**Product**
A floor-mounted six-axis robot arm with a vacuum gripper, for moving flat boards between stacks, saws and conveyors.

**Who needs it and why**
- Panel plants that run their own lines and pay for every repair.
- Lifting by hand is slow and injures backs. A stopped robot stops the line.

**Performance**
- Payload 25 kg, gripper included, with its centre of gravity up to 100 mm in front of the flange and 50 mm off its axis.
- Reach 1.86 m, from the base axis to the wrist centre.
- Axis speeds from base to flange: 205, 205, 260, 415, 415 and 880°/s.
- Base turn at least 300°; flange turn at least 450°.
- Repeatability ±0.1 mm.
- Boards up to 10 kg, held with three times their weight. A power or air failure must not drop one.

**Fit**
- Existing plinths: four M16 anchors on a 290 mm square.
- Tool face to ISO 9409-1-50-4-M6.
- Existing cabinet: three-phase 200 V, about 1 kW on average. Air at 6 bar.
- At most 260 kg with gripper, for the plants' hoists.

**Environment and safety**
- Wood dust and splashes, IP54.
- The three main axes must be physically limited, even against full drive force.

**Upkeep**
- Plant fitters change any motor with the arm on its plinth.
- Grease changes and wearing parts are dealt with on site.

**Business**
- 3,000 a year.
- Works cost about €14,000, without the cabinet.

**Design reasoning**

**What the stretched arm asks of each joint**

I set the shoulder 75 mm ahead of the base axis, the lower arm at 905 mm, and the wrist centre 865 mm along and 175 mm above the elbow. In line, that gives 75 + 905 + √(865² + 175²) = 1,862 mm.

The payload weighs 245 N. With the flange 100 mm past the wrist centre and the load at its allowed offsets, its lever about the shoulder is 905 + √(1,065² + 225²) = 1,994 mm, or 489 N m. The links add an estimated 830 N m, so the shoulder holds about 1,320 N m. The elbow holds 267 N m of payload and an estimated 180 N m of links. J4 and J5 each see 245 N × 206 mm = 50.5 N m, and J6 sees 12 N m.

**One arm beside the turret**

A fork round the lower arm would support it on both sides, but needs a second bearing and a second bored cheek. The reducers already contain main bearings that take tilt, so the arm bolts to one side of the turret. That saves machining, which the cost aim needs.

The load-bearing castings above J1 are aluminium A356, because the shoulder must lift most of them and the hoist limit counts them all. Only the base, which never moves, is cast iron.

**The shoulder drive**

Using J1's reducer again would save a part number, but its 980 N m is below the held load. A balancing spring would relieve it, yet adds a wearing part for the plant to maintain. I choose a larger hollow cycloidal reducer rated at 1,565 N m. With its spur stage the ratio is 59 × 99/41 = 142.5, and a 12 N m motor gives 12 × 142.5 × 0.82 = 1,402 N m. The drive's 2,900 N m peak is under the reducer's 3,188 N m.

The reducer is 110 mm long, so its nose lies in a cup in the arm's hub instead of pushing the arm outward.

J1 carries no weight about its axis on a level floor. Its 8 N m motor gives 923 N m continuously and 2,400 N m at peak. Against an estimated 210 kg m² at full stretch, the peak reaches 205°/s in about 0.3 s. The elbow's 5 N m motor gives 5 × 112.1 × 0.82 = 460 N m, just above its held 447 N m.

**A slim wrist with its motors close by**

The J5 and J6 motors could sit behind the elbow and balance the forearm. Their concentric shafts would then fill the J4 axis, which I want for cables. I put both lengthwise in the forearm instead.

Each drives a hypoid pinion through spur gears. The two ring gears face each other on the J5 axis: one tilts the wrist, and the other turns the flange through a bevel pair. Three equal 1.6 N m motors give J4 70 N m, J5 66 N m and J6 37 N m after losses. Crossed-roller bearings carry the three outputs, and bench-chosen shims set gear backlash and bearing nip.

J6's gearing also follows J5. The controller cancels that, but J6 loses speed when J5 turns against it.

**Cables that twist instead of swinging**

An outside cable pack is easy to reach, but it would catch on board stacks. The harness runs through hollow J1 to J4, clamped on both sides of each joint. Guide pipes keep it out of the grease, and acetal liners keep it off metal edges.

J3 twists it about 152° each way over 360 mm, or 420°/m, and J4 by under 500°/m, against 560°/m for the thickest cable. An air hose of 6 mm is thin enough to pass through J1 to J3. Outside, the tool's hose and lead hang in a loop for J5 and a bow for J6, and short lines serve the air valve on the elbow.

**Castings and covers at 3,000 a year**

Base, turret, lower arm and elbow are sand-cast: their cored rooms are large, and permanent tooling for them would be dear at this volume. Allowance is left on the seats for milling. The smaller J4 case, forearm, wrist housing and knuckle are gravity die-cast.

As a square-cornered 180 × 96 mm box with 7 mm walls, the lower arm's mid-section has a modulus of 171 cm³. The full shoulder peak would stress it to 17 MPa, so strength doesn't set the wall.

The hatch covers and J4 cover are die-cast with their screw holes. The turret hood, skirt and elbow cover are moulded PC-ABS. Steel limiters take their screws' preload. Spur gears are hobbed, carburised and ground; cable stays are laser-cut sheet, bent where needed. Motors, reducers, hypoid sets, bevel gears and bearings are bought.

**Stops that can be hit**

Under the turret, a steel dog meets a sleeved 25 mm pin in the base. J1's peak is 2,400/0.174 = 13.8 kN. Acting 58.5 mm above the socket, it bends the pin to about 525 MPa, under its 750 MPa. The shoulder peak puts 2,900/0.178 = 16.3 kN on a urethane buffer. Its steel pin sits in a 40 mm socket, so the screw takes no side load. The elbow uses the same buffer at about 8 kN. A full-speed overrun is expected to bend a pin, which is then replaced.

**Keeping hold of the board**

Four cups with an effective 40 mm diameter pull 4 × 1,257 mm² × 0.06 N/mm² = 302 N at 0.6 bar of vacuum. The air valve is open without power. If the air fails, the ejector's non-return valve keeps the vacuum and a switch tells the controller to stop. Wood leaks, so that can come too late: the robot comes with a 10-litre air tank, which stands beside the plinth and feeds the inlet. A non-return valve shuts it off from a failed supply. A pressure switch ahead of that valve, set to 5.5 bar, makes the controller set the board down within 8 s. Down to 4.5 bar, which I assume the ejector still works with, the tank gives 10 × (5.5 − 4.5) = 10 litres of free air, or 10 s at the ejector's 60 l/min. In a power cut the arm can't set the board down. It then hangs on the plant's air and, once that fails, on the tank, which from 6 bar gives 10 × (6 − 4.5) = 15 litres, or 15 s at most. After that a leaky board drops, so nobody may stand under one. How long it holds is to be tested.

At full reach and 205°/s, a level board, whose centre can lie 95 mm beyond the wrist centre, pulls outward with 10 × 3.58² × 1.96 = 251 N, and friction has only 302 − 98 = 204 N to work with. With a board on, the controller therefore keeps it level and its acceleration to 5 m/s² in any direction. That takes 50 N, for which a friction coefficient of about 0.25 is enough. At full reach it lets J1 turn at √(5/1.96) = 1.60 rad/s, or 92°/s, which costs cycle time. J2 gets √(5/1.79) rad/s, or 96°/s, and J3 √(5/0.883) rad/s, or 136°/s. Slip tests on dusty boards may lower the limit, and must include a power cut, when the brakes can stop the arm harder.

**Building it and getting back in**

Turret, elbow and wrist are built on the bench with their drives. The turret is bolted to the base from below, then the arm, elbow, forearm and wrist follow. The harness goes in before the covers close. The wrist has its own sealed motor plate, so it can be filled and leak-tested alone.

For service, the J1 and J2 motors are under the hood and J3's is under the elbow cover; each withdraws with its pinion. J2's lies partly over J1's, so it must come out first when J1's is changed. J4's drive comes out on its gear case. J5's and J6's are unplugged, and their cables unclamped, under the forearm's lid, then reached by parting the wrist from the forearm. The arm must be propped before a braked motor is removed. A prop can slip, so the robot must come with bolt-on locks for J2 and J3, made for at least twice the 1,320 and 447 N m held at full stretch. Still to be worked out are where they bolt on, in whatever pose a failed motor leaves the arm, and what the castings bear there. Grease enters J1 to J3 on the motor side and leaves through the carrier, so a change flushes the reducer. J4's two oil rooms have two plugs each, and the wrist has four.

**Check against the brief**

- **Payload and offsets:** met at the wrist for the held loads above; to be tested at the shoulder and elbow, which have only 6% and 3% in hand on estimated link masses. The links must be weighed; heavier ones need stronger drives.
- **Reach:** met, 1,862 mm.
- **Speeds:** met for each axis alone with no board on. With one, J1 to J3 are held to 92, 96 and 136°/s at full reach and miss their 205, 205 and 260°/s there. That stays open: the gripper needs more or larger cups, or the buyer must say whether slower loaded moves will do. J1 to J3 need at most 4,870 of 5,000 rpm, and the wrist 5,500 of 6,000. Alone, J6 can reach (6,000/37.5) × 6 = 960°/s. With J5 at full speed against it, only 960 − 415 = 545°/s is left, so such moves take longer.
- **Turns:** met, 340° at the base and 540° at the flange.
- **Repeatability and IP54:** to be tested.
- **Board grip:** not shown. 302 N against 3 × 98 = 294 N leaves 3% on an assumed effective diameter, so the pull must be measured, and larger cups fitted if it falls short. Holding through power and air failures is to be tested. It is missed for leaky boards in a long power cut, as the tank lasts 15 s at most once the plant's air is gone. The gripper needs a mechanical catch, or the tank must be sized for the longest cut, which the buyer hasn't given yet.
- **Anchors, tool face, 200 V and 6 bar:** met, with four 18 mm holes on a 290 mm square; four M6 threads on a 50 mm circle, a 31.5 mm recess and a 6 mm dowel; 200 V motors and a 6 bar air line.
- **Average power:** to be tested. Brakes can hold the arm while it waits.
- **Mass:** 213 kg specified. The detailed parts are estimated at 233 kg; both meet 260 kg, and the arm is to be weighed.
- **Physical limits:** all three axes have stops. J1's pin holds the drive peak by calculation. So do those of J2 and J3: 16.3 kN at 13 mm bends the 25 mm neck to about 140 MPa, against 305 MPa for C45. The castings behind the stops, and overruns, are to be tested.
- **Motor changes and upkeep on site:** missed for the motors of J1 to J3, which can't be changed safely without the locks; J1's is among them because J2's must come out first. The access described allows the rest; to be tested with the harness in place.
- **Works cost:** not costed; it must be, against the €14,000, before release. Single-sided mounting, sand castings, bought reducers and three equal wrist motors serve it.

Three trade-offs remain. At full reach, the shoulder's full peak would tilt J1's main bearing beyond its continuous allowance, so the controller limits J2 there to about 2,250 N m except in emergency stops. The tool hose is near its twist and bend limits over J6 and is a wearing part, whose life must be tested. With this gripper, J5's downward travel ends 13° early. The three reducers' bolt patterns, drawn evenly spaced here, and the shoulder reducer's fitting dimensions must also be confirmed with their makers before patterns are cut.

The model below doesn't have the locks for J2 and J3 yet. They must be there before release. Its parts list also leaves out the air tank with its valve and switch, which must be ordered with each robot.

design.py (build123d, millimetres) builds the pieces and their assembly, and ends with product, the parts list, where each made piece names the folder of its shop programs. Its other words: bodies: what moves as one, the first standing still; joins: how the copies of a body hold; joints: a tree, each at 0 in the pose drawn; couples: gears, screws, belts and cables; order: each copy with the way it comes from, and how far; show: about six seconds of the product at work; stands: false if it is held, hung or bolted down; mounted: what a wall, door or bench holds; yearly: how many are made in a year; spec: the ratings, loads, sizes and flows of such a product; drives: what moves each axis; tools: tool points with their payload; harnesses: wires and cables with their ends, holds and runs, cut to length. Part 1 of 6:

FILE: design.py
"""Six-axis handling robot, 25 kg payload and 1.86 m reach, with a four-cup suction gripper."""

from collections import defaultdict, namedtuple
from functools import cache
from math import acos, atan2, cos, degrees, hypot, pi, radians, sin, sqrt, tan

from build123d import *


X, Y, Z = Vector(1, 0, 0), Vector(0, 1, 0), Vector(0, 0, 1)

# ---- Axes and pose
SHOULDER_OUT = 75
SHOULDER_HIGH = 650
ARM_LONG, ELBOW_RISE, FOREARM_LONG, FLANGE_OUT = 905, 175, 865, 100
LEAN, DIP, BEND = 38, 35, 30  # lower arm from upright, forearm below level, wrist below the forearm
PAYLOAD = 25

# ---- Shop standards
STOCK, LEAD_IN, DRAFT, PLAY, PRESS = 3, 0.6, 1.5, 0.04, 0.02  # the milled seats of the reducers, the J4 bearing and the wrist cover have twice the play
PROUD = 2  # a crossed roller bearing stands out of its seat and centres its retainer
NIP = 0.3  # a retainer stands that far off its housing, and so clamps even the narrowest outer ring in the deepest seat
SHIM, SHIMS = 0.5, {15: 21, 25: 30, 60: 75, 100: 120}  # bore and outside; all shims are chosen on the bench, from 0.2 to 0.8 in steps of 0.02
SKIRT_NIP = 0.02  # the mesh shim under a ring gear's web sets its backlash; then the shim under its skirt is taken that much thicker than its gap, and clamps the bearing
SEAL_PRESS = 0.3  # ISO 6194: a seal's rubber rim is that much larger than its seat
BUFFER_PRESS = 0.6  # a urethane ring's bore is that much smaller than its pin
PITCH = {3: 0.5, 4: 0.7, 5: 0.8, 6: 1, 8: 1.25, 10: 1.5, 12: 1.75, 16: 2, 20: 2.5}
CLEAR = {3: 3.4, 4: 4.5, 5: 5.5, 6: 6.6, 8: 9, 10: 11, 12: 13.5, 16: 18}
CAP_HEAD = {3: (5.5, 2.5), 4: (7, 3), 5: (8.5, 4), 6: (10, 5), 8: (13, 6), 10: (16, 8), 12: (18, 10)}  # ISO 4762: head, key
BUTTON_HEAD = {4: (7.6, 2.2, 2.5), 5: (9.5, 2.75, 3), 6: (10.5, 3.3, 4), 8: (14, 4.4, 5)}  # ISO 7380: head, height, key
WASHER = {5: (18, 2), 6: (22, 2), 8: (28, 3)}  # ISO 7094: outside, thickness
PLAIN_WASHER = {5: (5.3, 10, 1), 10: (10.5, 20, 2), 12: (13, 24, 2.5)}  # ISO 7089, 300 HV: bore, outside, thickness
Key = namedtuple("Key", "wide high long sunk screw")
KEY = {12: Key(4, 4, 12, 2.5, 5), 14: Key(5, 5, 20, 3, 5), 19: Key(6, 6, 20, 3.5, 6), 24: Key(8, 7, 20, 4, 8)}  # DIN 6885, by shaft
KEY_BACK, END_GAP = 2, 0.5  # a key ends short of its shaft, and a shaft short of its gear
CORD, GROOVE_WIDE, GROOVE_DEEP = 2, 2.8, 1.6  # O-rings, squeezed 20%
GASKET, RUBBER_SHEET, FOAM_SHEET = 1, 1.2, 1.5  # as fitted, and as cut: rubber is squeezed 17%, foam 33%
PLUG_THREAD = (10, 1)  # DIN 908 grease plugs
MARK = (3, 3)  # across, deep: a pair of these dimples lines up at each axis's zero
RING_TERMINAL, EARTH_NUT = 0.8, 4.7
WELL_FLOOR, LIMITER = 3, (7, 10, 1)  # a flanged steel sleeve in each screw well of the plastic covers takes the preload: across, flange across and thick

# ---- Drives
Motor = namedtuple("Motor", "square corner flange pilot circle screw seal shaft shoulder tip stator brake encoder socket")
LARGE_MOTOR = Motor(130, 164, 12, 110, 145, 8, 114, 24, 6, 32.5, 95, (104, 42), (72, 35), (20, 14))
LONG_MOTOR = LARGE_MOTOR._replace(stator=150)
MIDDLE_MOTOR = Motor(90, 114, 9, 80, 100, 6, 82, 19, 6, 32.5, 105, (80, 40), (64, 33), (17, 13))
SMALL_MOTOR = Motor(60, 78, 7, 50, 70, 4, 52, 14, 5, 30, 80, (56, 35), (34, 25), (12.3, 9))
ENCODER_SOCKET = (13.4, 8.3)  # it takes no power plug, and no power socket of the wrist takes its plug
Gear = namedtuple("Gear", "module teeth start end")
BACKLASH = 0.08  # a hobbed tooth is that much thinner than half its pitch
# The motor stages are carburised and their flanks ground to ISO 1328 grade 6
Joint = namedtuple("Joint", "long body flange flange_from flange_to case_circle case_bolts carrier out_circle out_screw out_seal outlet "
                            "pipe sun sun_pilot sun_circle wheel_at bearing seal motor_at ratio wheel pinion motor")
LARGE = Joint(73, 199, 250, 24, 49, 228, 12, 170, 142, 12, 110, 45, 60, 118, 80, 104, 78, (70, 90, 10), (60, 75, 8), 118, 36.75,
              Gear(1.5, 111, 0, 14), Gear(1.5, 29, 25, 41), LARGE_MOTOR)
SHOULDER = Joint(110, 205, 256, 61, 86, 234, 12, 170, 142, 12, 110, 45, 60, 118, 80, 104, 115, (70, 90, 10), (60, 75, 8), 155, 59,
                 Gear(1.5, 99, 0, 14), Gear(1.5, 41, 25, 41), LONG_MOTOR)
MIDDLE = Joint(68, 176, 222, 22, 44, 202, 8, 150, 124, 10, 95, 37.5, 45, 96, 64, 84, 72, (55, 72, 9), (45, 58, 7), 110, 32.54,
               Gear(1.25, 93, 0, 12), Gear(1.25, 27, 25, 39), MIDDLE_MOTOR)
OUT_BOLTS, SUN_BOLTS, CARRIER_PILOT, HUB_FLOOR, PIPE_FLANGE, PIPE_WALL = 9, 6, 4, 18, (11, 3), 2.5
LINER_WALL, LINER_MOUTH, LINER_PROUD, LINER_DRAFT = 2.4, 1.5, (2, 3), 0.55  # a liner stands out of the castings at both ends of its guide pipe
J1_FACE, J2_FACE, J3_FACE = 412, 215, 160  # the reducers' output faces
J1_SWING, J2_SWING, J3_SWING = -12, 45, -33  # where each motor stands round its axis
# Grease goes in on the motor's side of a reducer, and out through its carrier
GREASE_PORTS = {"J1": [(59, 170)], "J2": [(59, 170)], "J3": [(50, 64)]}  # radius, and angle from the motor
OUTLET_SWING, OUTLET_BORE, OUTLET_SEAL = -72, 8, 12
CARRIER_DOWEL, CARRIER_DOWEL_SWING = (10, 20), 120
DIAMOND_LAND = 0.25  # beside a pilot or a round dowel, a dowel only clocks, on two lands of that share of its diameter

# ---- Base: (radius, height)
FOOT, FOOT_THICK, FOOT_CORNER, ANCHORS = 343, 24, 28, 290
EYEBOLTS, J1_OUTLET_FACE = (228, 312), 116  # four M10 eyebolts lift the robot
# The J1 stop: a dog under the turret meets a sleeved pin 1 degree past each end of the range. The drive's peak, 14 kN, bends the pin to 520 of its 750 MPa.
# An overrun at full speed and reach, 1.3 kJ, bends it over by 32 degrees at 46 kN, which dog and socket bear; pin and sleeve are then renewed
J1_STOP_AT, J1_STOP_PIN, J1_STOP_SLEEVE = 174, (25, 60, 70), (22, 38, 46, 67)  # the pin: across, sunk, standing; the sleeve: bore, outside, from, to
J1_LUG, J1_LUG_TOP, J1_SET_SCREW = (60, 80), 390, 345
STOP_DOG, STOP_DOG_AT, DOG_FOOT, DOG_BLADE, DOG_SCREWS = (40, 90, 45), 169, 22, 16, [(0, 28), (0, -28)]
BASE_SIDE = [(166, 20), (166, 250), (164, 290), (156, 335), (144, 376), (130, 400)]
BASE_NECK = [(128, 408), (141, 422), (140, 433), (120, 436)]
J1_DRAIN, J1_DRAIN_AT = (6, 7), (129, 0, 415)  # across and deep; at the back, it empties the trough in which the J1 reducer's bolts turn
BASE_WALL, BASE_MOUTH, FLOOR_COVER, FLOOR_CIRCLE, FLOOR_RECESS = 7, 290, (322, 3), 306, 7
PANEL_AT, PANEL_MID, PANEL, PANEL_WINDOW, PANEL_THICK = 196, 142, (224, 200), (188, 164), 4
POWER_SOCKET, SIGNAL_SOCKET, SOCKET_CUT, SOCKET_SCREWS = (-68, -30), (7, -30), (35, 68), (32, 83)  # Han 10 B bulkhead housings, with room for their hoods' levers
AIR_INLET, EARTH_STUD, BATTERY_BOX, BATTERY_SCREWS = (70, -64), (-80, 30), (70, -8), 68
EARTH_BAR, EARTH_BAR_AT, EARTH_BAR_SCREWS, EARTH_WAYS = (10, 84, 8), (-30, -28), 74, (10, 6)  # it lies on a bare patch inside the panel; its ways and their pitch
BOARD, BOARD_CORNER, BOARD_AT, BOARD_SCREWS, STANDOFF = (110, 46, 1.6), 2, (4, 54), (102, 38), 12

# ---- Turret. Rows: height, x from, x to, y from, y to, fullness near and far, widest line
DECK = 527
TURRET_ROWS = [(436, -140, 141, -141, 141, 2, 2, 0), (460, -146, 150, -149, 143, 2.05, 2.1, 0), (486, -163, 180, -168, 145, 2.25, 2.6, 0),
               (502, -178, 201, -186, 146.5, 2.5, 3.1, 0), (514, -197, 210, -196, 148, 2.58, 3.25, 0), (521, -211, 213, -202, 149, 2.6, 3.3, 0), (DECK, -214, 214, -203, 150, 2.6, 3.3, 0)]
RING, RING_FROM, RING_TO, TOWER, TOWER_TOP = 134, 99, 154, 100, 32  # the shoulder's housing
TOWER_FACE, TOWER_HIGH = J2_FACE - SHOULDER.motor_at - 1.5, 809
SUMP, SUMP_LOW = [(120, -70, 22), (173, -58, 22), (173, 46, 22), (120, 62, 22)], 463
# What the J2 stopper strikes, 2 degrees past each end of the range: a horn under the deck (height, x from, x to, y from, y to) and a lug on it
STOP_HORN = [(466, -168, -100, 108, 155), (499, -210, -94, 106, 157), (DECK, -211, -92, 105, 159)]
STOP_LUG, STOP_LUG_FROM = [(50, 558, 6), (106, 545, 6), (116, DECK - 40, 6), (44, DECK - 40, 6)], 128
BLISTER, BLISTER_TO = 44, 111  # the wall round the J2 pinion
# The deck is an open, dry tray round the J1 gear room, and runs on as a niche under the J2 gear room
TRAY_FLOOR, WAIST, MOTOR_SEAT, RIB, RIBS_TO = 494, 99, 62, 10, [(-170, 86), (-42, 124), (79, 86)]
TRAY = [(TRAY_FLOOR, -156, 180, -162, 112, 2.3, 3.2, 0), (DECK, -188, 198, -184, 114, 2.6, 3.6, 0)]
TRAY_PRINTS, NICHE_PRINT = [(-150, -15), (-75, -135), (55, -138), (155, 68)], [(48, 48, 9), (48, 70, 9)]
NICHE, NICHE_TO = [(-155, 520, 8), (-155, 575, 8), (20, 660, 8), (64, 660, 8), (64, 520, 8)], 96
BOLT_BOSS = (20, 29)  # round the lowest bolt of the J2 reducer, where the tray passes under it: across and long
NICHE_CORNERS = [[(-165, 529, 8), (-165, 545, 8), (-95, 513, 8)], [(0, 520, 8), (44, 570, 8), (44, 520, 8)]]
J1_PLUG, J1_INLET_END = (-5, -176, 503), -87  # the plug's seat lies wholly in the sloping wall; its way ends in the gear room
SETTING_LUG = [(-14, -203, 4), (24, -203, 4), (24, -186, 4), (-14, -186, 4)]  # the casting stands on it while the shoulder is bored; then it is milled off
HOOD_ROWS = [(DECK - 9, -214, 213, -202, 125, 2.6, 4, 0), (600, -211, 211, -200, 123, 2.6, 4, 0), (665, -206, 209, -198, 122, 2.6, 4, 0),
             (714, -195, 207, -196, 121, 2.55, 4, 0), (742, -179, 203, -191, 120, 2.5, 3.9, 0), (763, -163, 184, -182, 118, 2.45, 3.8, 0),
             (793, -108, 147, -150, 114, 2.35, 3.5, 0), (811, -52, 106, -102, 104, 2.25, 3.1, 0), (819, -12, 62, -48, 66, 2.1, 2.5, 0),
             (821, 12, 36, -12, 18, 2, 2, 0)]
COVER_GAP, LAP_GAP, DECK_FOAM, LAP_FOAM = 3, 2, (8, 4), (4, 3)  # the gaps to the casting and in the lap; width and free thickness of the strips that seal them
HOOD_WALL, HOOD_LAP, HOOD_BACK, SKIRT_LOW = 3.4, 4, HOOD_ROWS[1][4] - 0.25, DECK + COVER_GAP
HOOD_SEAM = [(-230, 541), (-186, 541), (-110, 611), (89, 617), (230, 791)]
SKIRT_FEET, FOOT_HIGH, HOOD_POSTS = [(-60, -176), (70, -175), (107, 95)], 10, [(-100, 78, 756), (62, 78, 772)]
# Two loops inside the hood's front rim snap over barbs of the skirt and keep the lap's foam squeezed
HOOD_CATCHES, CATCH, CATCH_WINDOW, BARB = [(-35, -191.5, 614), (15, -192.1, 614)], (22, 2.4, 12, -27), (12, 6, -21), (5, 1.5)  # wide, thick, root, tip; wide, from, to; wide, deep

# ---- Lower arm: along the axes' line, backward, and sideways from the robot's middle
ARM_OUTLINE = [(-135, 0), (-96, -95), (0, -135), (68, -112), (120, -64), (190, -29), (278, 0), (365, 13), (450, 19), (558, 19), (664, 7), (751, -19),
               (803, -52), (850, -99), (915, -113), (985, -80), (1018, 0), (985, 82), (905, 119), (845, 137), (765, 163), (650, 191), (556, 206), (443, 215),
               (342, 212), (230, 202), (144, 187), (60, 161), (-20, 135), (-96, 95)]
ARM_IN, ARM_MID, ARM_OUT, ARM_ROUND, ARM_WALL = 158, 200, 254, (16, 28), 7  # thickness
HUB_RECESS, HATCH, HATCH_COVER, HATCH_CIRCLE, HATCH_RIM, HATCH_DOME, HATCH_WALL = 254, 174, 206, 192, 3.5, 20, 2.5
HUB_CUP, HUB_RECESS_TO = 240, 167  # the J2 reducer's nose lies in a cast cup, and the heads of its bolts turn in the recess at the cup's mouth
HATCHES_AT, HATCH_DRAFTS, HATCH_RING = (293, 256), (10, 4), 17  # the shoulder's hatch stands on a drum over its long reducer; then the elbow's
DUCT, DUCT_SWING = [(240, 262, 38), (283, 145, 30)], 33  # it leads the harness from that drum down into the arm: height, reach and radius of its end
ARM_PADS, PAD_FACE = [((595, 163), (545, 172)), ((381, 174), (331, 166))], 155
CORE_PLUG, CORE_PLUG_AT = (55, 8), (646, 99)
STOPPER, STOPPER_AT, SPARE_STOP, MASTERING_SEAT = (54, 26), (173, 43), (157, 99), (127, 78)
# The J2 and J3 buffers sit on socketed pins, whose screws take no side load. J2's peak, 16 kN, bends the neck to 140 MPa. An overrun at full speed
# and reach, 1.2 kJ, crushes the buffer and then bends the neck at 95 kN, with 215 MPa of bearing in the socket; pin and buffer are then renewed
STOPPER_SHANK, STOPPER_NECK, STOPPER_BEAD, STOPPER_SCREW_AT, STOPPER_BOSS = (40, 40), 25, (27, 3), 15, 62
STOP_PAD = [(173, 43, 30), (182, 74, 10), (164, 111, 10), (138, 103, 10)]
MASTERING_RING, ARM_TAB = 31, [(501, 145, 5), (501, 155, 5)]
LABEL_LAND, LABEL_LANDS = (80, 1), [(467, 120, 0), (270, 105, 9)]  # blank cast lands: side and height; middle and turn
ELBOW_LUG, ELBOW_LUG_HIGH = [(777, 72, 15), (766, 22, 15)], 20

# ---- Elbow: along the forearm, upward, and sideways
ELBOW_OUTLINE = [(236, 56), (221, 16), (193, -24), (132, -92), (66, -128), (10, -136), (-45, -135), (-86, -122), (-107, -84), (-111, -10), (-106, 44),
                 (-76, 65), (0, 65), (60, 71), (105, 88), (165, 104), (218, 94)]
ELBOW_NEAR, ELBOW_FAR, ELBOW_ROUND, ELBOW_MIDDLE, ELBOW_WALL = -88, 84, (10, 24), (40, -20), 6.5
DRUM, DRUM_TO = 121, 152
J3_STOP_AT = (146.5, -27.5)  # this stopper meets the lower arm's lug 2 degrees past each end of the range
HEAD_BACK, HEAD_FRONT = 108, 266
HEAD_ROWS = [(HEAD_BACK - 5, 64, 316, -85, 90, 3.6, 3.6, 0), (140, 52, 323, -91, 93, 3.4, 3.4, 0), (185, 52, 315, -93, 95, 3.1, 3.1, 0),
             (235, 68, 290, -94, 96, 2.5, 2.5, 0), (HEAD_FRONT + 3, 83, 267, -92, 92, 2, 2, 0)]
REAR_PLATE, REAR_WINDOW, REAR_THICK, REAR_RIM = (126, 311, -81, 84, 3.4, 3.4), (144, 292, -63, 66, 3, 3), 4, 4
REAR_SCREWS = [(152, -57), (218, -72), (285, -57), (285, 60), (218, 75), (152, 60)]
CAP_OUTLINE = [(133, -14), (104, 14), (40, 44), (-20, 52), (-68, 52), (-93, 32), (-98, -30), (-93, -86), (-72, -114), (-26, -123), (44, -120), (96, -101), (127, -60)]
CAP_HIGH, CAP_ROUND, CAP_MIDDLE, CAP_WALL, CAP_SCREWS = 62, 50, (5, -35), 3, [(-26, -107), (-72, 33), (38, 34)]
CAP_GROOVE, CAP_GROOVE_WIDE, CAP_GROOVE_STEP = [(127, 32), (93, 90), (44, 113)], (5, 9, 6), (3, 3, 11)  # the crescent along the cover's lower edge
J4_OUTLINE = [(190, 228, 8), (137, 184, 8), (137, 58, 8), (158, 31, 8), (223, 34, 8), (257, 67, 8), (270, 202, 8)]
J4_CROWN = [(192, 194), (152, 130), (148, 96), (152, 88), (232, 92), (240, 98), (256, 168)]
J4_SEAT, J4_PLATE, J4_COVER_SIDE, J4_COVER_HIGH, J4_COVER_WALL = -96, 10, 26, 62, 3
J4_CASE_SCREWS, J4_DOWEL = [(152, 124), (164, 184), (226, 203), (236, 80)], (228, 58)
ELBOW_HOLES, BELLY_HOLES = [(171, -17), (153, -19)], [(-7, -133, -35), (18, -133, -35)]
REAR_PAD, REAR_PAD_HOLES = 117.5, [(-16, 12), (-16, 62)]  # one flat for both holes, on which the casting stands while J4 is bored
AIR_BLOCK, AIR_BLOCK_AT, AIR_BLOCK_TILT = (64, 24, 20), (166, -60), -42
HOSE_CLIP, HOSE_CLIP_TURN = (102, 60), -50
VALVE_SHELF, VALVE_SHELF_AT, VALVE_POSTS, VALVE_SEAT = (212, 4), (-40, 89, -22), (-60, 20), 60
VALVE_BOSS_DRAFT = 8  # inside the elbow, each post's boss widens toward its sunken seat

# ---- J4 gearing
J4_PINION_AT, J4_OFFSET, J4_MOTOR_SWING, J4_HYPOID = 205, 30, -108, 38
J4_WHEEL, J4_PINION, J4_WHEEL_AT = Gear(1.25, 79, 0, 12), Gear(1.25, 41, 16, 30.5), 113
J4_THRUST = (15, 42, 13)  # two, back to back, for the pinion's 1.9 kN of thrust (4.5 at the peak); a spacer and a shim set their preload
J4_RING, J4_HEAD, J4_NOSE = (90, 124), (22, 34, 56), (52, 63)  # ring's teeth from, to; pinion head across, from, to; bearing boss across, from
J4_BEARING, J4_SEAL, J4_RETAINER, J4_RETAINER_CIRCLE = (100, 140, 16), (110, 130, 8), (176, 11), 158
SPINDLE_FROM, SPINDLE_TO, SPINDLE_CIRCLE, J4_RING_CIRCLE = 232, 282, 68, 76
J4_PORTS, J4_PORT_FACE = [(240, ELBOW_RISE + side * 22) for side in (1, -1)], 93
J4_SHAFT_SEAL, J4_SHAFT_SEAL_AT = (22, 35, 7), 83  # between the pinion's bearings: it parts the ring gear's oil from that of the spur gears
# The spur room's plugs, by side of the cover and share along it: the front one gives the level with the forearm level, and drains with it down; the top one fills and vents
J4_COVER_PORTS, J4_COVER_PORT_AT = [(5, 0.28), (6, 0.75)], 15

# ---- Forearm, about its own axis
FOREARM_FROM, FOREARM_TO, FOREARM_WALL, FOREARM_FLOOR = 279, 638, 5.5, 14
SEAM = (-73, 73, -58, 142, 2.2, 2.7, 42)
FOREARM_ROWS = [(FOREARM_FROM - 5, -85, 85, -85, 85, 2, 2, 0), (420, -86, 86, -86, 89, 2, 2.05, 0), (520, -84, 84, -86, 108, 2, 2.35, 6),
                (590, -82, 82, -84, 134, 2, 2.6, 12), (613, -74, 74, -62, 140, 2.15, 2.7, 38), (FOREARM_TO - 6, *SEAM), (FOREARM_TO + 5, *SEAM)]
SEAM_SCREWS, SEAM_DOWELS = [(58, 4), (-58, 4), (30, 131), (-30, 131)], [(35, -34), (-56, 103)]  # with J5 straight, a straight driver reaches each screw
SEAM_DOWEL, SEAM_DOWEL_IN = 24, 7  # length, and depth in wrist housing and forearm; the first is round, the second a diamond pin
LID, LID_AT, LID_WINDOW, LID_FACE, LID_THICK = (164, 90), 436, (132, 58), 97, 3
TOOL_AIR, TOOL_SOCKET = (565, -36, -70), (574, 14, -80)
SCALLOP, SCALLOP_TURN = (577, 76), 38  # the flat beside the tool socket: where it begins, and how far it lies from the axis
FOREARM_HOLES, ZERO_MARK = [(487, -84, -10), (459, -85, -10)], [(292, 17, -82), (316, 17, -82)]
FOREARM_DIMPLE = (610, -67.7, -10)

# ---- Wrist, about its centre
MOTOR_PLATE = 10
PLATE_SCREWS, PLATE_GROOVE = [(40, -8), (-40, -8), (14, 130), (-14, 130)], 3  # with these and its O-ring the wrist is shut, filled and tested by itself
WRIST_BACK = FOREARM_TO + MOTOR_PLATE - FOREARM_LONG
WRIST_ROWS = [(WRIST_BACK - 5, *SEAM), (WRIST_BACK + 2, *SEAM), (-203, -70, 70, -46, 140, 2.2, 2.7, 45), (-184, -61, 61, -14, 130, 2.3, 2.7, 57),
              (-160, -51, 51, 26, 121, 2.4, 2.6, 75), (-135, -48, 48, 52, 117, 2.5, 2.7, 85), (-110, -49, 49, 62, 115, 2.7, 2.7, 88),
              (-70, -55, 55, 62.5, 114, 2.7, 2.7, 88), (-22, -62, 62, 66, 109, 2.4, 2.4, 88)]
HUB, HUB_NECK, HUB_IN, HUB_STEP, HUB_OUT, HUB_ROOM, HUB_CIRCLE = 136, 116, 50, 63, 112, 106, 122
KNUCKLE, KNUCKLE_NEAR, KNUCKLE_FAR, KNUCKLE_ROOM, KNUCKLE_CAP, KNUCKLE_CIRCLE = 108, -41, 41, 68, 92, 80
NOSE_FRONT = 81
NOTCHES, NOTCH = [90 + 22.5 * k for k in range(5)], (9, 4, 12)  # round the back of the knuckle's rim: angles; wide, deep, long
KNUCKLE_ROWS = [(4, -53, 53, -40, 39, 3.4, 3.4, 0), (35, -56, 56, -45, 42, 2.8, 2.8, 0), (62, -60, 60, -59, 59, 2, 2, 0), (NOSE_FRONT + 2, -60, 60, -60, 60, 2, 2, 0)]
# Gearing of J5 and J6
WRIST_BEARING, WRIST_SEAL, WRIST_RETAINER, WRIST_RETAINER_CIRCLE = (60, 90, 13), (70, 85, 6), (114, 8), 102
RETAINER_START, RETAINER_MARK = 22.5, 90  # angles of its first screw and of its zero marks
WRIST_THRUST, THRUST_SET = (15, 35, 11), 4  # a matched set with its preload ground in, two each way, for a pinion's 2.7 kN of thrust (5.4 at the peak)
TAIL_BEARING, CROSS_BEARING, PINION_COLLAR, PINION_NECK = (12, 24, 6), (25, 37, 7), (20, 6), 13.8
LOCK_NUT, KEEPER, KEEPER_HOLES, FINE_PITCH = (25, 5), (36, 10), 29.5, 1  # outside and width of the nut and of the threaded ring
KEEPER_PITCH = 1.5  # the finest tap of that size; the bearings' bore takes off its crests
WRIST_WHEEL, WRIST_PINION, WHEEL_LONG = Gear(1, 48, 0, 8), Gear(1, 32, 11, 30.5), 18
WRIST_RING, WRIST_HEAD, J5_HYPOID, J6_HYPOID = (68, 100), (18, 28, 46), 50, 25
RING_TEETH, TOOTH_DEEP, STAGGER = 50, 3.4, 6  # the two rings face each other; each pinion lies on its own, and its tips pass the other's by 3
J5_SHAFT, WRIST_MOTOR_Y = (-20, 85), 31
J6_SHAFT = (-J5_SHAFT[0], J5_SHAFT[1] + STAGGER)
FRONT_BEARING, CHAMBER_FLOOR, COLLAR = -56, -189, 8
J5_RING_CIRCLE, J6_RING_CIRCLE, J5_DOWEL, SPIGOT_END, CROSS_FLANGE = 48, 44, (4, 12), 65, 100.5
BEVEL_MODULE, BEVEL_TEETH, BEVEL_FACE, BEVEL_FROM, BEVEL_TO = 3, 20, 11, 21, 48
BEVEL_BACKLASH = 0.02  # in the mesh: 2.3 minutes of arc at the flange
SPLINE, SPLINE_NECK = Gear(1, 22, BEVEL_FROM + END_GAP, 35), (19, 46)  # the neck, across and to, lets the hob run out
CLAMP_CIRCLE, CLAMP_THICK = 44, 9
WRIST_PORTS, WRIST_PORT_FACE, SPUR_PORT, KNUCKLE_PORT = [(0, 29), (0, -29)], 9, (-204, 0, 135), (0, -19)
TOOL_RIM, TOOL_CIRCLE, TOOL_RECESS, DOWEL = 63, 50, 31.5, 6  # ISO 9409-1-50-4-M6

# ---- Gripper
ADAPTER, ADAPTER_RIM, POST, POST_LONG, POST_SCREWS, POST_HOLE = 12, 68, (50, 20), 112, (16, 24), (7, 31, 13)
FRAME, FRAME_THICK, FRAME_TURN, CUPS = (200, 124), 8, 40, (160, 90)
CUP, CUP_DROP, STEM_RISE = 44, 84, 30  # at 0.6 bar of vacuum the four cups pull 300 N, three times a board of 10 kg
CUP_HIGH, CUP_THREAD = 20, (8, 1)  # each cup is screwed onto its stem
EJECTOR, EJECTOR_AT, EJECTOR_SCREWS = (84, 28, 30), (0, -49), 60

# ---- Bent strips: width, thickness, straight lengths, bends between them, holes as (leg, along, across, diameter)
Strip = namedtuple("Strip", "wide thick legs bends holes")
FOOT_HOLES = ((0, 7, 0, 5.5), (0, 20, 0, 5.5))
LONG_STAY = Strip(20, 5, (33, 226), (90,), (*FOOT_HOLES, (1, 214, 0, 5.5)))  # the last hole takes a cable clamp's screw
FOREARM_STAY = Strip(20, 5, (33, 90), (90,), (*FOOT_HOLES, (1, 78, 0, 5.5)))
J3_STAY = Strip(20, 5, (28, 140), (90,), (*FOOT_HOLES, (1, 131, 0, 5.5)))
SHORT_STAY = Strip(20, 4, (27, 90), (90,), (*FOOT_HOLES, (1, 80, 0, 5.5)))
TURRET_STAY = Strip(20, 4, (30, 29, 40), (90, 50), (*FOOT_HOLES, (2, 28, 0, 5.5)))
ARM_STAY = Strip(20, 4, (105,), (), (*FOOT_HOLES, (0, 95, 0, 5.5)))
CLAMP_BORES = {"base": 20, "turret": 20, "shoulder": 16, "arm": 16, "J3": 16, "elbow": 14, "forearm": 10}  # each a little less than its bundle
CLAMP_WIDE, CLAMP_WALL, CLAMP_BOSS = 16, 3, 8
SENSOR_STAY = Strip(36, 3, (30, 51), (90,), (*FOOT_HOLES, (1, 41, -12, 3.4), (1, 41, 12, 3.4)))
VALVE_SCREWS = (-72, -44)
VALVE_BRACKET = Strip(*VALVE_SHELF, (61, 25), (90,), (*((0, 14, x - VALVE_SHELF_AT[0], 6.6) for x in VALVE_POSTS),
                                                        *((0, 44, x - VALVE_SHELF_AT[0], 4.5) for x in VALVE_SCREWS)))


# ======== Places and outlines

def polar(r, angle, z=0):
    return Vector(r * cos(radians(angle)), r * sin(radians(angle)), z)


def spot(frame, *point):
    """A point of a frame, seen from outside it."""
    return (frame * Pos(Vector(*point))).position


def way(frame, direction=Z):
    return spot(frame, direction) - frame.position


def frame_at(origin, out, x=None):
    return Location(Plane(origin, x_dir=x, z_dir=out))


def bolt_circle(frame, d, count, z=0, start=0):
    return [spot(frame, polar(d / 2, start + 360 * k / count, z)) for k in range(count)]


def corners(wide, high, x=0, y=0):
    return [(x + a * wide / 2, y + b * high / 2) for a, b in ((1, 1), (-1, 1), (-1, -1), (1, -1))]


def centres(a, b):
    return a.module * (a.teeth + b.teeth) / 2


FLIP = Rot(180, 0, 0)
ALONG_X = Location(Plane.YZ)


def belt(circles):
    """The face inside a belt that is laid round circles (x, y, radius)."""
    pairs = list(zip(circles, [*circles[1:], circles[0]]))
    if sum(a[0] * b[1] - a[1] * b[0] for a, b in pairs) < -1e-6:
        return belt(circles[::-1])
    normals = [degrees(atan2(b[1] - a[1], b[0] - a[0]) - acos((a[2] - b[2]) / hypot(b[0] - a[0], b[1] - a[1]))) for a, b in pairs]
    rim = lambda circle, angle: Vector(*circle[:2]) + polar(circle[2], angle)
    edges = []
    for (a, b), before, after in zip(pairs, [normals[-1], *normals], normals):
        edges.append(Edge.make_three_point_arc(rim(a, before), rim(a, before + (after - before) % 360 / 2), rim(a, after)))
        edges.append(Edge.make_line(rim(a, after), rim(b, after)))
    return Face(Wire(edges))


def panel(wide, high, radius):
    return belt([(x, y, radius) for x, y in corners(wide - 2 * radius, high - 2 * radius)])


def slot(long, wide):
    return belt([((wide - long) / 2, 0, wide / 2), ((long - wide) / 2, 0, wide / 2)])


def polygon(points):
    return Face(Wire.make_polygon([Vector(*p) for p in points]))


def smooth(points, stretches=1):
    """The face inside a closed spline, whose rim is divided into that many edges."""
    if stretches == 1:
        return Face(Wire([Edge.make_spline(points, periodic=True, parameters=list(range(len(points) + 1)))]))
    run, p = len(points) // stretches, lambda k: points[k % len(points)]
    slope = lambda k: ((p(k + 1) - p(k - 1)) * 8 - p(k + 2) + p(k - 2)) / 12
    return Face(Wire([Edge.make_spline([p(k + i) for i in range(run + 1)], [slope(k), slope(k + run)], parameters=list(range(run + 1)), scale=False)
                      for k in range(0, len(points), run)]))


def oval(x0, x1, y0, y1, low=2, high=2, mid=None, stretches=1):
    """A section that is widest at mid; its fullness below and above is 2 for an ellipse and 6 for nearly a square."""
    mid, points = (y0 + y1) / 2 if mid is None else mid, []
    for k in range(24):
        c, s = cos(k * pi / 12), sin(k * pi / 12)
        n, reach = (high, y1 - mid) if s > 0 else (low, mid - y0)
        r = (abs(c) ** n + abs(s) ** n) ** (-1 / n)
        points.append(Vector((x0 + x1) / 2 + (x1 - x0) / 2 * r * c, mid + reach * r * s))
    return smooth(points, stretches)


def inset(outline, by=0, shrink=0, middle=None, stretches=1):
    """The spline through an anticlockwise outline, moved in by a wall and then drawn toward a middle."""
    curve, count = Edge.make_spline([Vector(*p) for p in outline], periodic=True), 6 * (len(outline) // 3 + 2)
    points = [curve @ (k / count) + Z.cross(curve % (k / count)) * (by + (0 if middle else shrink)) for k in range(count)]
    return smooth([p + (Vector(*middle) - p).normalized() * shrink for p in points] if middle else points, stretches)


# ======== Bodies

def prism(face, start, end, frame=Location()):
    with BuildPart() as body:
        extrude(frame * Pos(0, 0, start) * face, end - start, dir=way(frame))
    return body.part


def tapered(*sections, frame=Location()):
    """Straight flanks from section to section, each (height, face)."""
    with BuildPart() as body:
        loft([frame * Pos(0, 0, z) * face for z, face in sections], ruled=True)
    return body.part


def pad(circles, root, top, frame=Location()):
    """A boss with that outline at its top, and draft down to its root."""
    grow = abs(top - root) * tan(radians(DRAFT))
    return tapered((root, belt([(x, y, r + grow) for x, y, r in circles])), (top, belt(circles)), frame=frame)


def chamfered(profile):
    """A turned profile's points (radius, z); a third number breaks that corner."""
    points = []
    for before, (r, z, *edge), after in zip([profile[-1], *profile], profile, [*profile[1:], profile[0]]):
        here = Vector(r, z)
        points += [tuple(here + (Vector(*other[:2]) - here).normalized() * edge[0])[:2] for other in (before, after)] if edge else [(r, z)]
    return points


def half_section(profile):
    return Plane.XZ * polygon(chamfered(profile))


def turned(profile, frame=Location()):
    with BuildPart() as body:
        revolve(frame * half_section(profile), Axis(frame.position, way(frame)))
    return body.part


def sleeve(bore_d, outside, start, end, edge=0):
    return [(r / 2, z, edge)[:3 if edge else 2] for r, z in ((bore_d, start), (outside, start), (outside, end), (bore_d, end))]


def post(r, root, top, frame=Location(), draft=DRAFT):
    """A round boss of radius r at its top, with draft."""
    return turned([(0, root), (r + abs(top - root) * tan(radians(draft)), root), (r, top), (0, top)], frame)


def gable(at, out, pull=Y, wide=700):
    """What lies outside a face that crosses the parting: it falls away to both sides by the draft."""
    drop = wide / 2 * tan(radians(DRAFT))
    return prism(polygon([(0, 0), (-drop, wide / 2), (30, wide / 2), (30, -wide / 2), (-drop, -wide / 2)]), -wide / 2, wide / 2, frame_at(at, out.cross(pull), out))


def even(rows, step):
    """Rows at even steps, on curves that pass through the given ones and never overshoot them."""
    steps = [hypot(b[0] - a[0], max(abs(v - u) for u, v in zip(a[1:5], b[1:5]))) for a, b in zip(rows, rows[1:])]
    rates = [[(v - u) / h for u, v in zip(a, b)] for a, b, h in zip(rows, rows[1:], steps)]
    slopes = [rates[0], *([2 * p * q / (p + q) if p * q > 0 else 0 for p, q in zip(a, b)] for a, b in zip(rates, rates[1:])), rates[-1]]
    out, count = [], max(round(sum(steps) / step), 6)
    for i in range(count + 1):
        s, k = i * sum(steps) / count, 0
        while k < len(steps) - 1 and s > steps[k]:
            s, k = s - steps[k], k + 1
        t, h = s / steps[k], steps[k]
        out.append([(1 + 2 * t) * (1 - t) ** 2 * a + t * (1 - t) ** 2 * h * p + t * t * (3 - 2 * t) * b + t * t * (t - 1) * h * q
                    for a, b, p, q in zip(rows[k], rows[k + 1], slopes[k], slopes[k + 1])])
    return out


def sculpted(rows, frame=Location(), step=16, pull=None):
    """A loft through ovals; with the pull of its mould, its ends have draft."""
    with BuildPart() as body:
        loft([frame * Pos(0, 0, row[0]) * oval(*row[1:]) for row in even(rows, step)])
        if pull:
            add([gable(spot(frame, 0, 0, row[0] - 0.3 * side), way(frame) * side, pull) for row, side in ((rows[0], -1), (rows[-1], 1))], mode=Mode.SUBTRACT)
    return body.part


def hollowed(rows, wall):
    """The rows of the room inside a wall."""
    out = []
    for before, row, after in zip([rows[0], *rows], rows, [*rows[1:], rows[-1]]):
        leans = [atan2((after[i] - before[i]) * (1 if i % 2 else -1), after[0] - before[0]) for i in range(1, 5)]
        drop = wall * sum(map(sin, leans)) / 4
        out.append((row[0] - drop, *(row[i] + (wall - drop * sin(a)) / cos(a) * (1 if i % 2 else -1) for i, a in enumerate(leans, 1)), *row[5:]))
    return out


def cushion(outline, parting, faces, rounds, wall=0, middle=None):
    """A body that is widest at its parting and rounds in toward each flat face."""
    angles = [radians(a) for a in (2, 20, 38, 56, 74)]
    rise = [(sin(a) - sin(angles[0])) / (sin(angles[-1]) - sin(angles[0])) for a in angles]
    tuck = [(cos(a) - cos(angles[0])) / (cos(angles[-1]) - cos(angles[0])) for a in angles]
    with BuildPart() as body:
        for face, edge in zip(faces, rounds):
            high = face - parting - (wall if face > parting else -wall)
            loft([Pos(0, 0, parting + high * h) * inset(outline, wall, (edge - 0.7 * wall) * t, middle, 6 if middle else 2) for h, t in zip(rise, tuck)])
    return body.part


def gear_outline(gear, backlash=BACKLASH):
    """Involute teeth of 20 degrees, one of them on +x."""
    pitch = gear.module * gear.teeth / 2
    base, root, tip = pitch * cos(radians(20)), pitch - 1.25 * gear.module, pitch + gear.module
    roll = lambda r: tan(acos(base / r)) - acos(base / r)
    half = lambda r: degrees((pi * gear.module / 2 - backlash) / (2 * pitch) + roll(pitch) - roll(max(r, base)))
    edges, step = [], 360 / gear.teeth
    for a in (k * step for k in range(gear.teeth)):
        rising, falling = ([polar(r, a + side * half(r)) for r in (root, pitch, tip)] for side in (-1, 1))
        edges += [Edge.make_three_point_arc(*rising), Edge.make_line(rising[2], falling[2]),
                  Edge.make_three_point_arc(*falling[::-1]), Edge.make_line(falling[0], polar(root, a + step - half(root)))]
    return Face(Wire(edges))


# ======== Machined features: each lies at points of a face, and "out" points from it to the tool

Bore = namedtuple("Bore", "name spots out d depth over fit boss", defaults=(0, 8, False, 0))  # round pocket; a boss is left standing in it
Pocket = namedtuple("Pocket", "name spots out r depth over", defaults=(0, 8))  # r round its corner points
Flat = namedtuple("Flat", "name spots out r depth over", defaults=(40, 0, 8))  # open face
Groove = namedtuple("Groove", "name spots out radii wide depth")  # it runs like a belt round circles at its points
Drilled = namedtuple("Drilled", "name spots out d depth fit", defaults=(False,))
Tapped = namedtuple("Tapped", "name spots out d depth pitch drilled", defaults=(None, None))
POINT = tan(radians(20))  # a drill's point


def tap_drill(cut):
    """Diameter and depth of the hole under a thread."""
    pitch = cut.pitch or PITCH[cut.d]
    return round(cut.d - pitch + 0.001, 1), cut.drilled or cut.depth + 2.5 * pitch


def chips(cut):
    """The solids that a feature takes away."""
    if isinstance(cut, Groove):
        frame = frame_at(cut.spots[0], cut.out)
        outer, inner = (belt([(*tuple(spot(frame.inverse(), p))[:2], r + side * cut.wide / 2) for p, r in zip(cut.spots, cut.radii)]) for side in (1, -1))
        return [prism(Face(outer.outer_wire(), [inner.outer_wire()]), -cut.depth, 1, frame)]
    if isinstance(cut, (Pocket, Flat)):
        frame = frame_at(cut.spots[0], cut.out)
        outline = belt([(*tuple(spot(frame.inverse(), p))[:2], cut.r) for p in cut.spots])
        return [prism(outline, -cut.depth, cut.over, frame)]
    r = cut.d / 2
    if isinstance(cut, Tapped):
        core, deep = tap_drill(cut)
        profile = [(0, -deep - core / 2 * POINT), (core / 2, -deep), (core / 2, -cut.depth), (r, -cut.depth), (r, 1), (0, 1)]
    elif isinstance(cut, Drilled):
        profile = [(0, -cut.depth - r * POINT), (r, -cut.depth), (r, 1), (0, 1)]
    elif cut.boss:
        b = cut.boss / 2
        profile = [(b, -cut.depth), (r, -cut.depth), (r, cut.over), (b - LEAD_IN, cut.over), (b - LEAD_IN, 0), (b, -LEAD_IN)]
    else:
        mouth = [(r, -LEAD_IN), (r + LEAD_IN, 0), (r, 0)] if cut.fit else []
        profile = [(0, -cut.depth), (r, -cut.depth), *mouth, (r, cut.over), (0, cut.over)]
    tool = turned(profile)
    return [frame_at(p, cut.out) * tool for p in cut.spots]


def machine(cuts):
    """Cuts the features into the part that is being built."""
    for cut in cuts:
        add(chips(cut), mode=Mode.SUBTRACT, clean=False)


def on(frame, points, z=0):
    return [spot(frame, p[0], p[1], z) for p in points]


def level(points, z):
    return on(Location(), points, z)


def square_flat(name, frame, wide, high, z=0, side=1, over=8):
    """A face that is milled right across."""
    return Flat(name, on(frame, corners(wide + 110, high + 110), z), way(frame) * side, over=over)


# ======== Frames of the links and drives

ARM = frame_at((-SHOULDER_OUT, 0, SHOULDER_HIGH), Y, (-sin(radians(LEAN)), 0, cos(radians(LEAN))))
ELBOW = frame_at(spot(ARM, ARM_LONG, 0, 0), Y, (-cos(radians(DIP)), 0, -sin(radians(DIP))))
FOREARM = ELBOW * Pos(0, ELBOW_RISE, 0)
WRIST = FOREARM * Pos(FOREARM_LONG, 0, 0)
KNUCKLE_PLACE = WRIST * Rot(0, 0, -BEND)
TOOL = KNUCKLE_PLACE * ALONG_X
MITRE = 90 - DIP - BEND
GRIPPER = Pos(spot(TOOL, 0, 0, FLANGE_OUT + ADAPTER + POST_LONG)) * Rot(0, 0, FRAME_TURN)
# Each main drive, in its housing: from the output face toward the motor, which stands on +x
J1 = Pos(0, 0, J1_FACE) * Rot(0, 0, J1_SWING)
SIDE = Location(Plane.XZ)
J2 = SIDE * Pos(-SHOULDER_OUT, SHOULDER_HIGH, -J2_FACE) * Rot(0, 0, J2_SWING)
J3 = Pos(0, 0, J3_FACE) * Rot(0, 0, J3_SWING) * FLIP
J1_PINION, J2_PINION = (frame * Pos(centres(j.wheel, j.pinion), 0, 0) for j, frame in ((LARGE, J1), (SHOULDER, J2)))
# Their carriers, in the base and the lower arm; the harness leaves each hub toward +x, between two bolts
J1_OUT = Pos(0, 0, J1_FACE)
J2_OUT = Pos(0, 0, J2_FACE) * Rot(0, 0, 36) * FLIP
J3_OUT = Pos(ARM_LONG, 0, J3_FACE) * Rot(0, 0, 156) * FLIP
J4 = Pos(0, ELBOW_RISE, 0) * ALONG_X
J4_SHAFT = Pos(J4_PINION_AT, ELBOW_RISE - J4_OFFSET, 0) * Rot(0, 0, J4_MOTOR_SWING) * FLIP
J4_MOTOR = Pos(spot(J4_SHAFT, centres(J4_WHEEL, J4_PINION), 0, -J4_SEAT)) * FLIP
PANEL_PLACE = Pos(PANEL_AT, 0, PANEL_MID) * ALONG_X
AIR_SEAT = frame_at((*AIR_BLOCK_AT, 0), polar(1, AIR_BLOCK_TILT), polar(1, AIR_BLOCK_TILT + 90))
# Feet of the harness stays, each in the piece that carries it
BASE_STAY_AT = Pos(79, 0, J1_FACE - HUB_FLOOR) * Rot(0, 0, 180) * FLIP
TURRET_STAY_AT = Rot(0, 0, 62) * Pos(-78, 0, J1_FACE + LARGE.motor_at)
ARM_STAYS_AT = [hub * Pos(x, 0, -HUB_FLOOR) * FLIP for hub, x in ((J2_OUT, 34), (J3_OUT, 28))]
ELBOW_STAY_AT = Pos(-41, -16, J3_FACE - MIDDLE.motor_at) * Rot(0, 0, 75) * FLIP

J3_STAY_AT = Rot(0, 0, 56) * Pos(-70, 0, J3_FACE - MIDDLE.motor_at) * FLIP
FOREARM_STAY_AT = Pos(0, -42, 0) * Rot(0, 0, 90) * FLIP
# Earth screws of the two links that carry no motor, on bare faces
BASE_EARTH, ARM_EARTH = (hub * Pos(0, 43, -HUB_FLOOR) * FLIP for hub in (J1_OUT, J2_OUT))
AIR_PORT, AIR_GALLERY, AIR_SCREWS = (6, 0), 12, [(-25, 0), (-12, 0)]
BASE_STOP, TURRET_STOP = Pos(-J1_STOP_AT, 0, J1_LUG_TOP), Pos(STOP_DOG_AT, 0, SUMP_LOW + DOG_FOOT) * FLIP
PANEL_SCREWS = [*corners(PANEL[0] - 20, PANEL[1] - 20), (0, PANEL[1] / 2 - 9), (0, 9 - PANEL[1] / 2), (PANEL[0] / 2 - 9, 0), (9 - PANEL[0] / 2, 0)]
LID_SCREWS = [*corners(LID[0] - LID[1], LID[1] - 16), (LID[0] / 2 - 8, 0), (8 - LID[0] / 2, 0)]


def wrist_motor_at(shaft):
    y = WRIST_MOTOR_Y * (1 if shaft[0] > 0 else -1)
    return y, shaft[1] - sqrt(centres(WRIST_WHEEL, WRIST_PINION) ** 2 - (y - shaft[0]) ** 2)


def bearing_at(j):
    return j.wheel_at + j.wheel.end + 2


def seal_at(j):
    return bearing_at(j) + j.bearing[2] + 1


def case_bolts(j, frame, z):
    return bolt_circle(frame, j.case_circle, j.case_bolts, z, 180 / j.case_bolts)


def out_bolts(j, frame, z):
    return bolt_circle(frame, j.out_circle, OUT_BOLTS, z, 180 / OUT_BOLTS)


def motor_bolts(m, frame, z=0):
    return bolt_circle(frame, m.circle, 4, z, 45)


def grease_ports(j, frame, name):
    return [spot(frame, polar(*port, j.motor_at)) for port in GREASE_PORTS[name]]


def grease_outlet(j, frame, z=0):
    return spot(frame, polar(j.outlet, OUTLET_SWING, z))


def carrier_dowel(j, frame, side=1):
    return Drilled("carrier dowel", bolt_circle(frame, j.out_circle, 1, 0, CARRIER_DOWEL_SWING), way(frame) * side, CARRIER_DOWEL[0], CARRIER_DOWEL[1] / 2 + 2, True)


def zero_mark(at, out):
    return Drilled("zero mark", [Vector(at)], out, *MARK)


def earth_hole(frame):
    return Tapped("earth screw", [frame.position], way(frame), 5, 11)


def stopper_socket(face, out):
    return [Bore("stopper socket", [face], out, *STOPPER_SHANK, fit=True), Tapped("stopper screw", [face - out * STOPPER_SHANK[1]], out, 8, 18)]


def cored_socket(face, out):
    """The hollow that the pattern leaves in a stopper's boss."""
    return post(STOPPER_SHANK[0] / 2 - 2 * STOCK, 2 * STOCK, STOCK - STOPPER_SHANK[1], frame_at(face, out), 4)


def retained_seat(name, face, out, size, play=0):
    """Seat of a crossed roller bearing; an O-ring lies in the step at its mouth, and the retainer squeezes it."""
    step = GROOVE_DEEP - NIP
    return [Bore(f"{name} O-ring seat", [face], out, size[1] + 2 * GROOVE_WIDE, step),
            Bore(f"{name} bearing seat", [face - out * step], out, size[1] + play, size[2] - PROUD - step, fit=True)]


def stay_holes(frame):
    return Tapped("stay screws", on(frame, [hole[1:3] for hole in FOOT_HOLES]), way(frame), 5, 11)


def housing_cuts(j, frame, name):
    """Seats of a main joint's reducer, centre gear bearing, pipe seal and motor."""
    back, motor = way(frame, -Z), frame * Pos(centres(j.wheel, j.pinion), 0, j.motor_at)
    axis = lambda z: [spot(frame, 0, 0, z)]
    return [Bore(f"{name} reducer flange", axis(j.flange_to), back, j.flange + 2, over=45),
            Bore(f"{name} reducer pilot", axis(j.flange_to), back, j.body, j.long + 2 - j.flange_to, fit=True),
            Bore(f"{name} gear room", axis(bearing_at(j)), back, j.wheel.module * j.wheel.teeth + 12, over=25),
            Bore(f"{name} bearing seat", axis(bearing_at(j)), back, j.bearing[1], j.bearing[2], fit=True),
            Bore(f"{name} bearing relief", axis(seal_at(j)), back, j.bearing[1] - 6),
            Bore(f"{name} seal seat", axis(seal_at(j)), back, j.seal[1], j.seal[2], fit=True),
            Bore(f"{name} cable way", axis(j.motor_at), -back, j.pipe + 2, 14),
            Bore(f"{name} motor pilot", [motor.position], -back, j.motor.pilot, 4, fit=True),
            Bore(f"{name} pinion room", [motor.position], -back, j.pinion.module * j.pinion.teeth + 10, j.motor_at - j.long - 1.5),
            Tapped(f"{name} reducer bolts", case_bolts(j, frame, j.flange_to), back, 10, 43 - j.flange_to + j.flange_from),
            Tapped(f"{name} motor screws", motor_bolts(j.motor, motor), -back, j.motor.screw, 15),
            Tapped(f"{name} grease ports", grease_ports(j, frame, name), -back, PLUG_THREAD[0], 10, PLUG_THREAD[1], 26)]


def carrier_cuts(j, frame, name, faced=0):
    """Seat of a reducer's carrier, with its bolts, its dowel and the cable way."""
    out = way(frame)
    return [Bore(f"{name} carrier pilot", [spot(frame, 0, 0, CARRIER_PILOT)], out, j.carrier, CARRIER_PILOT, fit=True),
            Bore(f"{name} bolt face", [spot(frame, 0, 0, -HUB_FLOOR)], -out, faced or j.out_circle + PLAIN_WASHER[j.out_screw][1] + 1),
            Bore(f"{name} cable way", [spot(frame, 0, 0, -HUB_FLOOR)], -out, j.pipe - 2 * PIPE_WALL + 1, HUB_FLOOR + 1, fit=True),
            Drilled(f"{name} carrier bolts", out_bolts(j, frame, 0), out, CLEAR[j.out_screw], HUB_FLOOR + 6), carrier_dowel(j, frame)]


def cast_and_machined(body, rooms, cuts):
    with BuildPart() as piece:
        add(body)
        for room in rooms:
            add(room, mode=Mode.SUBTRACT)
        machine(cuts)
    return piece.part


# ======== Base

def bell(side, top, low):
    """A body of revolution with a flowing side and straight steps above it."""
    with BuildPart() as body:
        with BuildSketch(Plane.XZ):
            with BuildLine():
                Spline(*side[1:], tangents=[(0, 1), (-0.6, 0.8)])
                Polyline(side[-1], *top, (0, top[-1][1] + 3), (0, low), (side[0][0], low), side[1])
            make_face()
        revolve(axis=Axis.Z)
    return body.part


@cache
def base_body():
    half, lean = FOOT / 2 - FOOT_CORNER, FOOT / 2 * tan(radians(1))
    with BuildPart() as base:
        plan = [(half, 0), (half - lean, half), (lean - half, half), (-half, 0), (lean - half, -half), (half - lean, -half)]
        extrude(belt([(x, y, FOOT_CORNER) for x, y in plan]), 2 * FOOT_THICK, both=True)
        edge = [(0, -STOCK - lean), (FOOT / 2 + 1, -STOCK), (FOOT / 2 + 1, FOOT_THICK), (0, FOOT_THICK + lean), (-FOOT / 2 - 1, FOOT_THICK), (-FOOT / 2 - 1, -STOCK)]
        extrude(Plane.YZ * polygon(edge), FOOT, both=True, mode=Mode.INTERSECT)
        add(bell(BASE_SIDE, BASE_NECK, BASE_SIDE[0][1]))
        box = SIDE * Pos(PANEL_AT + 4 - 60, PANEL_MID - 6) * panel(120, PANEL[1] + 32, 12)
        near, far = (side * J1_LUG[0] / 2 - J1_STOP_AT for side in (1, -1))
        low = J1_LUG_TOP - J1_STOP_PIN[1]
        lug = SIDE * polygon([(-120, low - 60), (near, low - 60), (far, low - 2), (far, J1_LUG_TOP + STOCK), (-120, J1_LUG_TOP + STOCK)])
        for side in (Y, -Y):
            extrude(lug, J1_LUG[1] / 2, dir=side, taper=DRAFT)
            cheek = extrude(box, PANEL[0] / 2 + 6, dir=side, taper=1, mode=Mode.PRIVATE)
            add(cheek.fillet(6, cheek.edges().group_by(Axis((0, 0, 0), side))[-1]))
    return base.part


@cache
def base_room():
    ceiling, neck = J1_FACE - HUB_FLOOR - STOCK - 3, LARGE.pipe / 2 - PIPE_WALL - STOCK
    with BuildPart() as room:
        side = [(r - BASE_WALL, z - 4) for r, z in BASE_SIDE[:-1]]
        add(bell(side, [(side[-1][0] - 14, ceiling)], FOOT_THICK))
        top, rim = J1_FACE + CARRIER_PILOT + STOCK, LARGE.flange / 2 + 2
        add(turned([(0, -34), (BASE_MOUTH / 2, -34), (BASE_MOUTH / 2, 60), (neck, 60), (neck, top), (LARGE.carrier / 2 + 10, top), (LARGE.carrier / 2 + 16, top - 6),
                    (rim - 3, top - 6), (rim, top), (rim, 465), (0, 465)]))
        add(prism(panel(PANEL[0] - 4, PANEL[1] + 12, 12), -90, -16, PANEL_PLACE * Pos(0, -4)))
        add(prism(oval(STOCK - PANEL_WINDOW[0] / 2, PANEL_WINDOW[0] / 2 - STOCK, STOCK - PANEL_WINDOW[1] / 2, PANEL_WINDOW[1] / 2 - STOCK, 2.4, 2.4), -20, 35, PANEL_PLACE))
    return room.part


J1_OUTLET = Vector(J1_OUTLET_FACE, grease_outlet(LARGE, J1_OUT).Y, J1_FACE - HUB_FLOOR / 2)
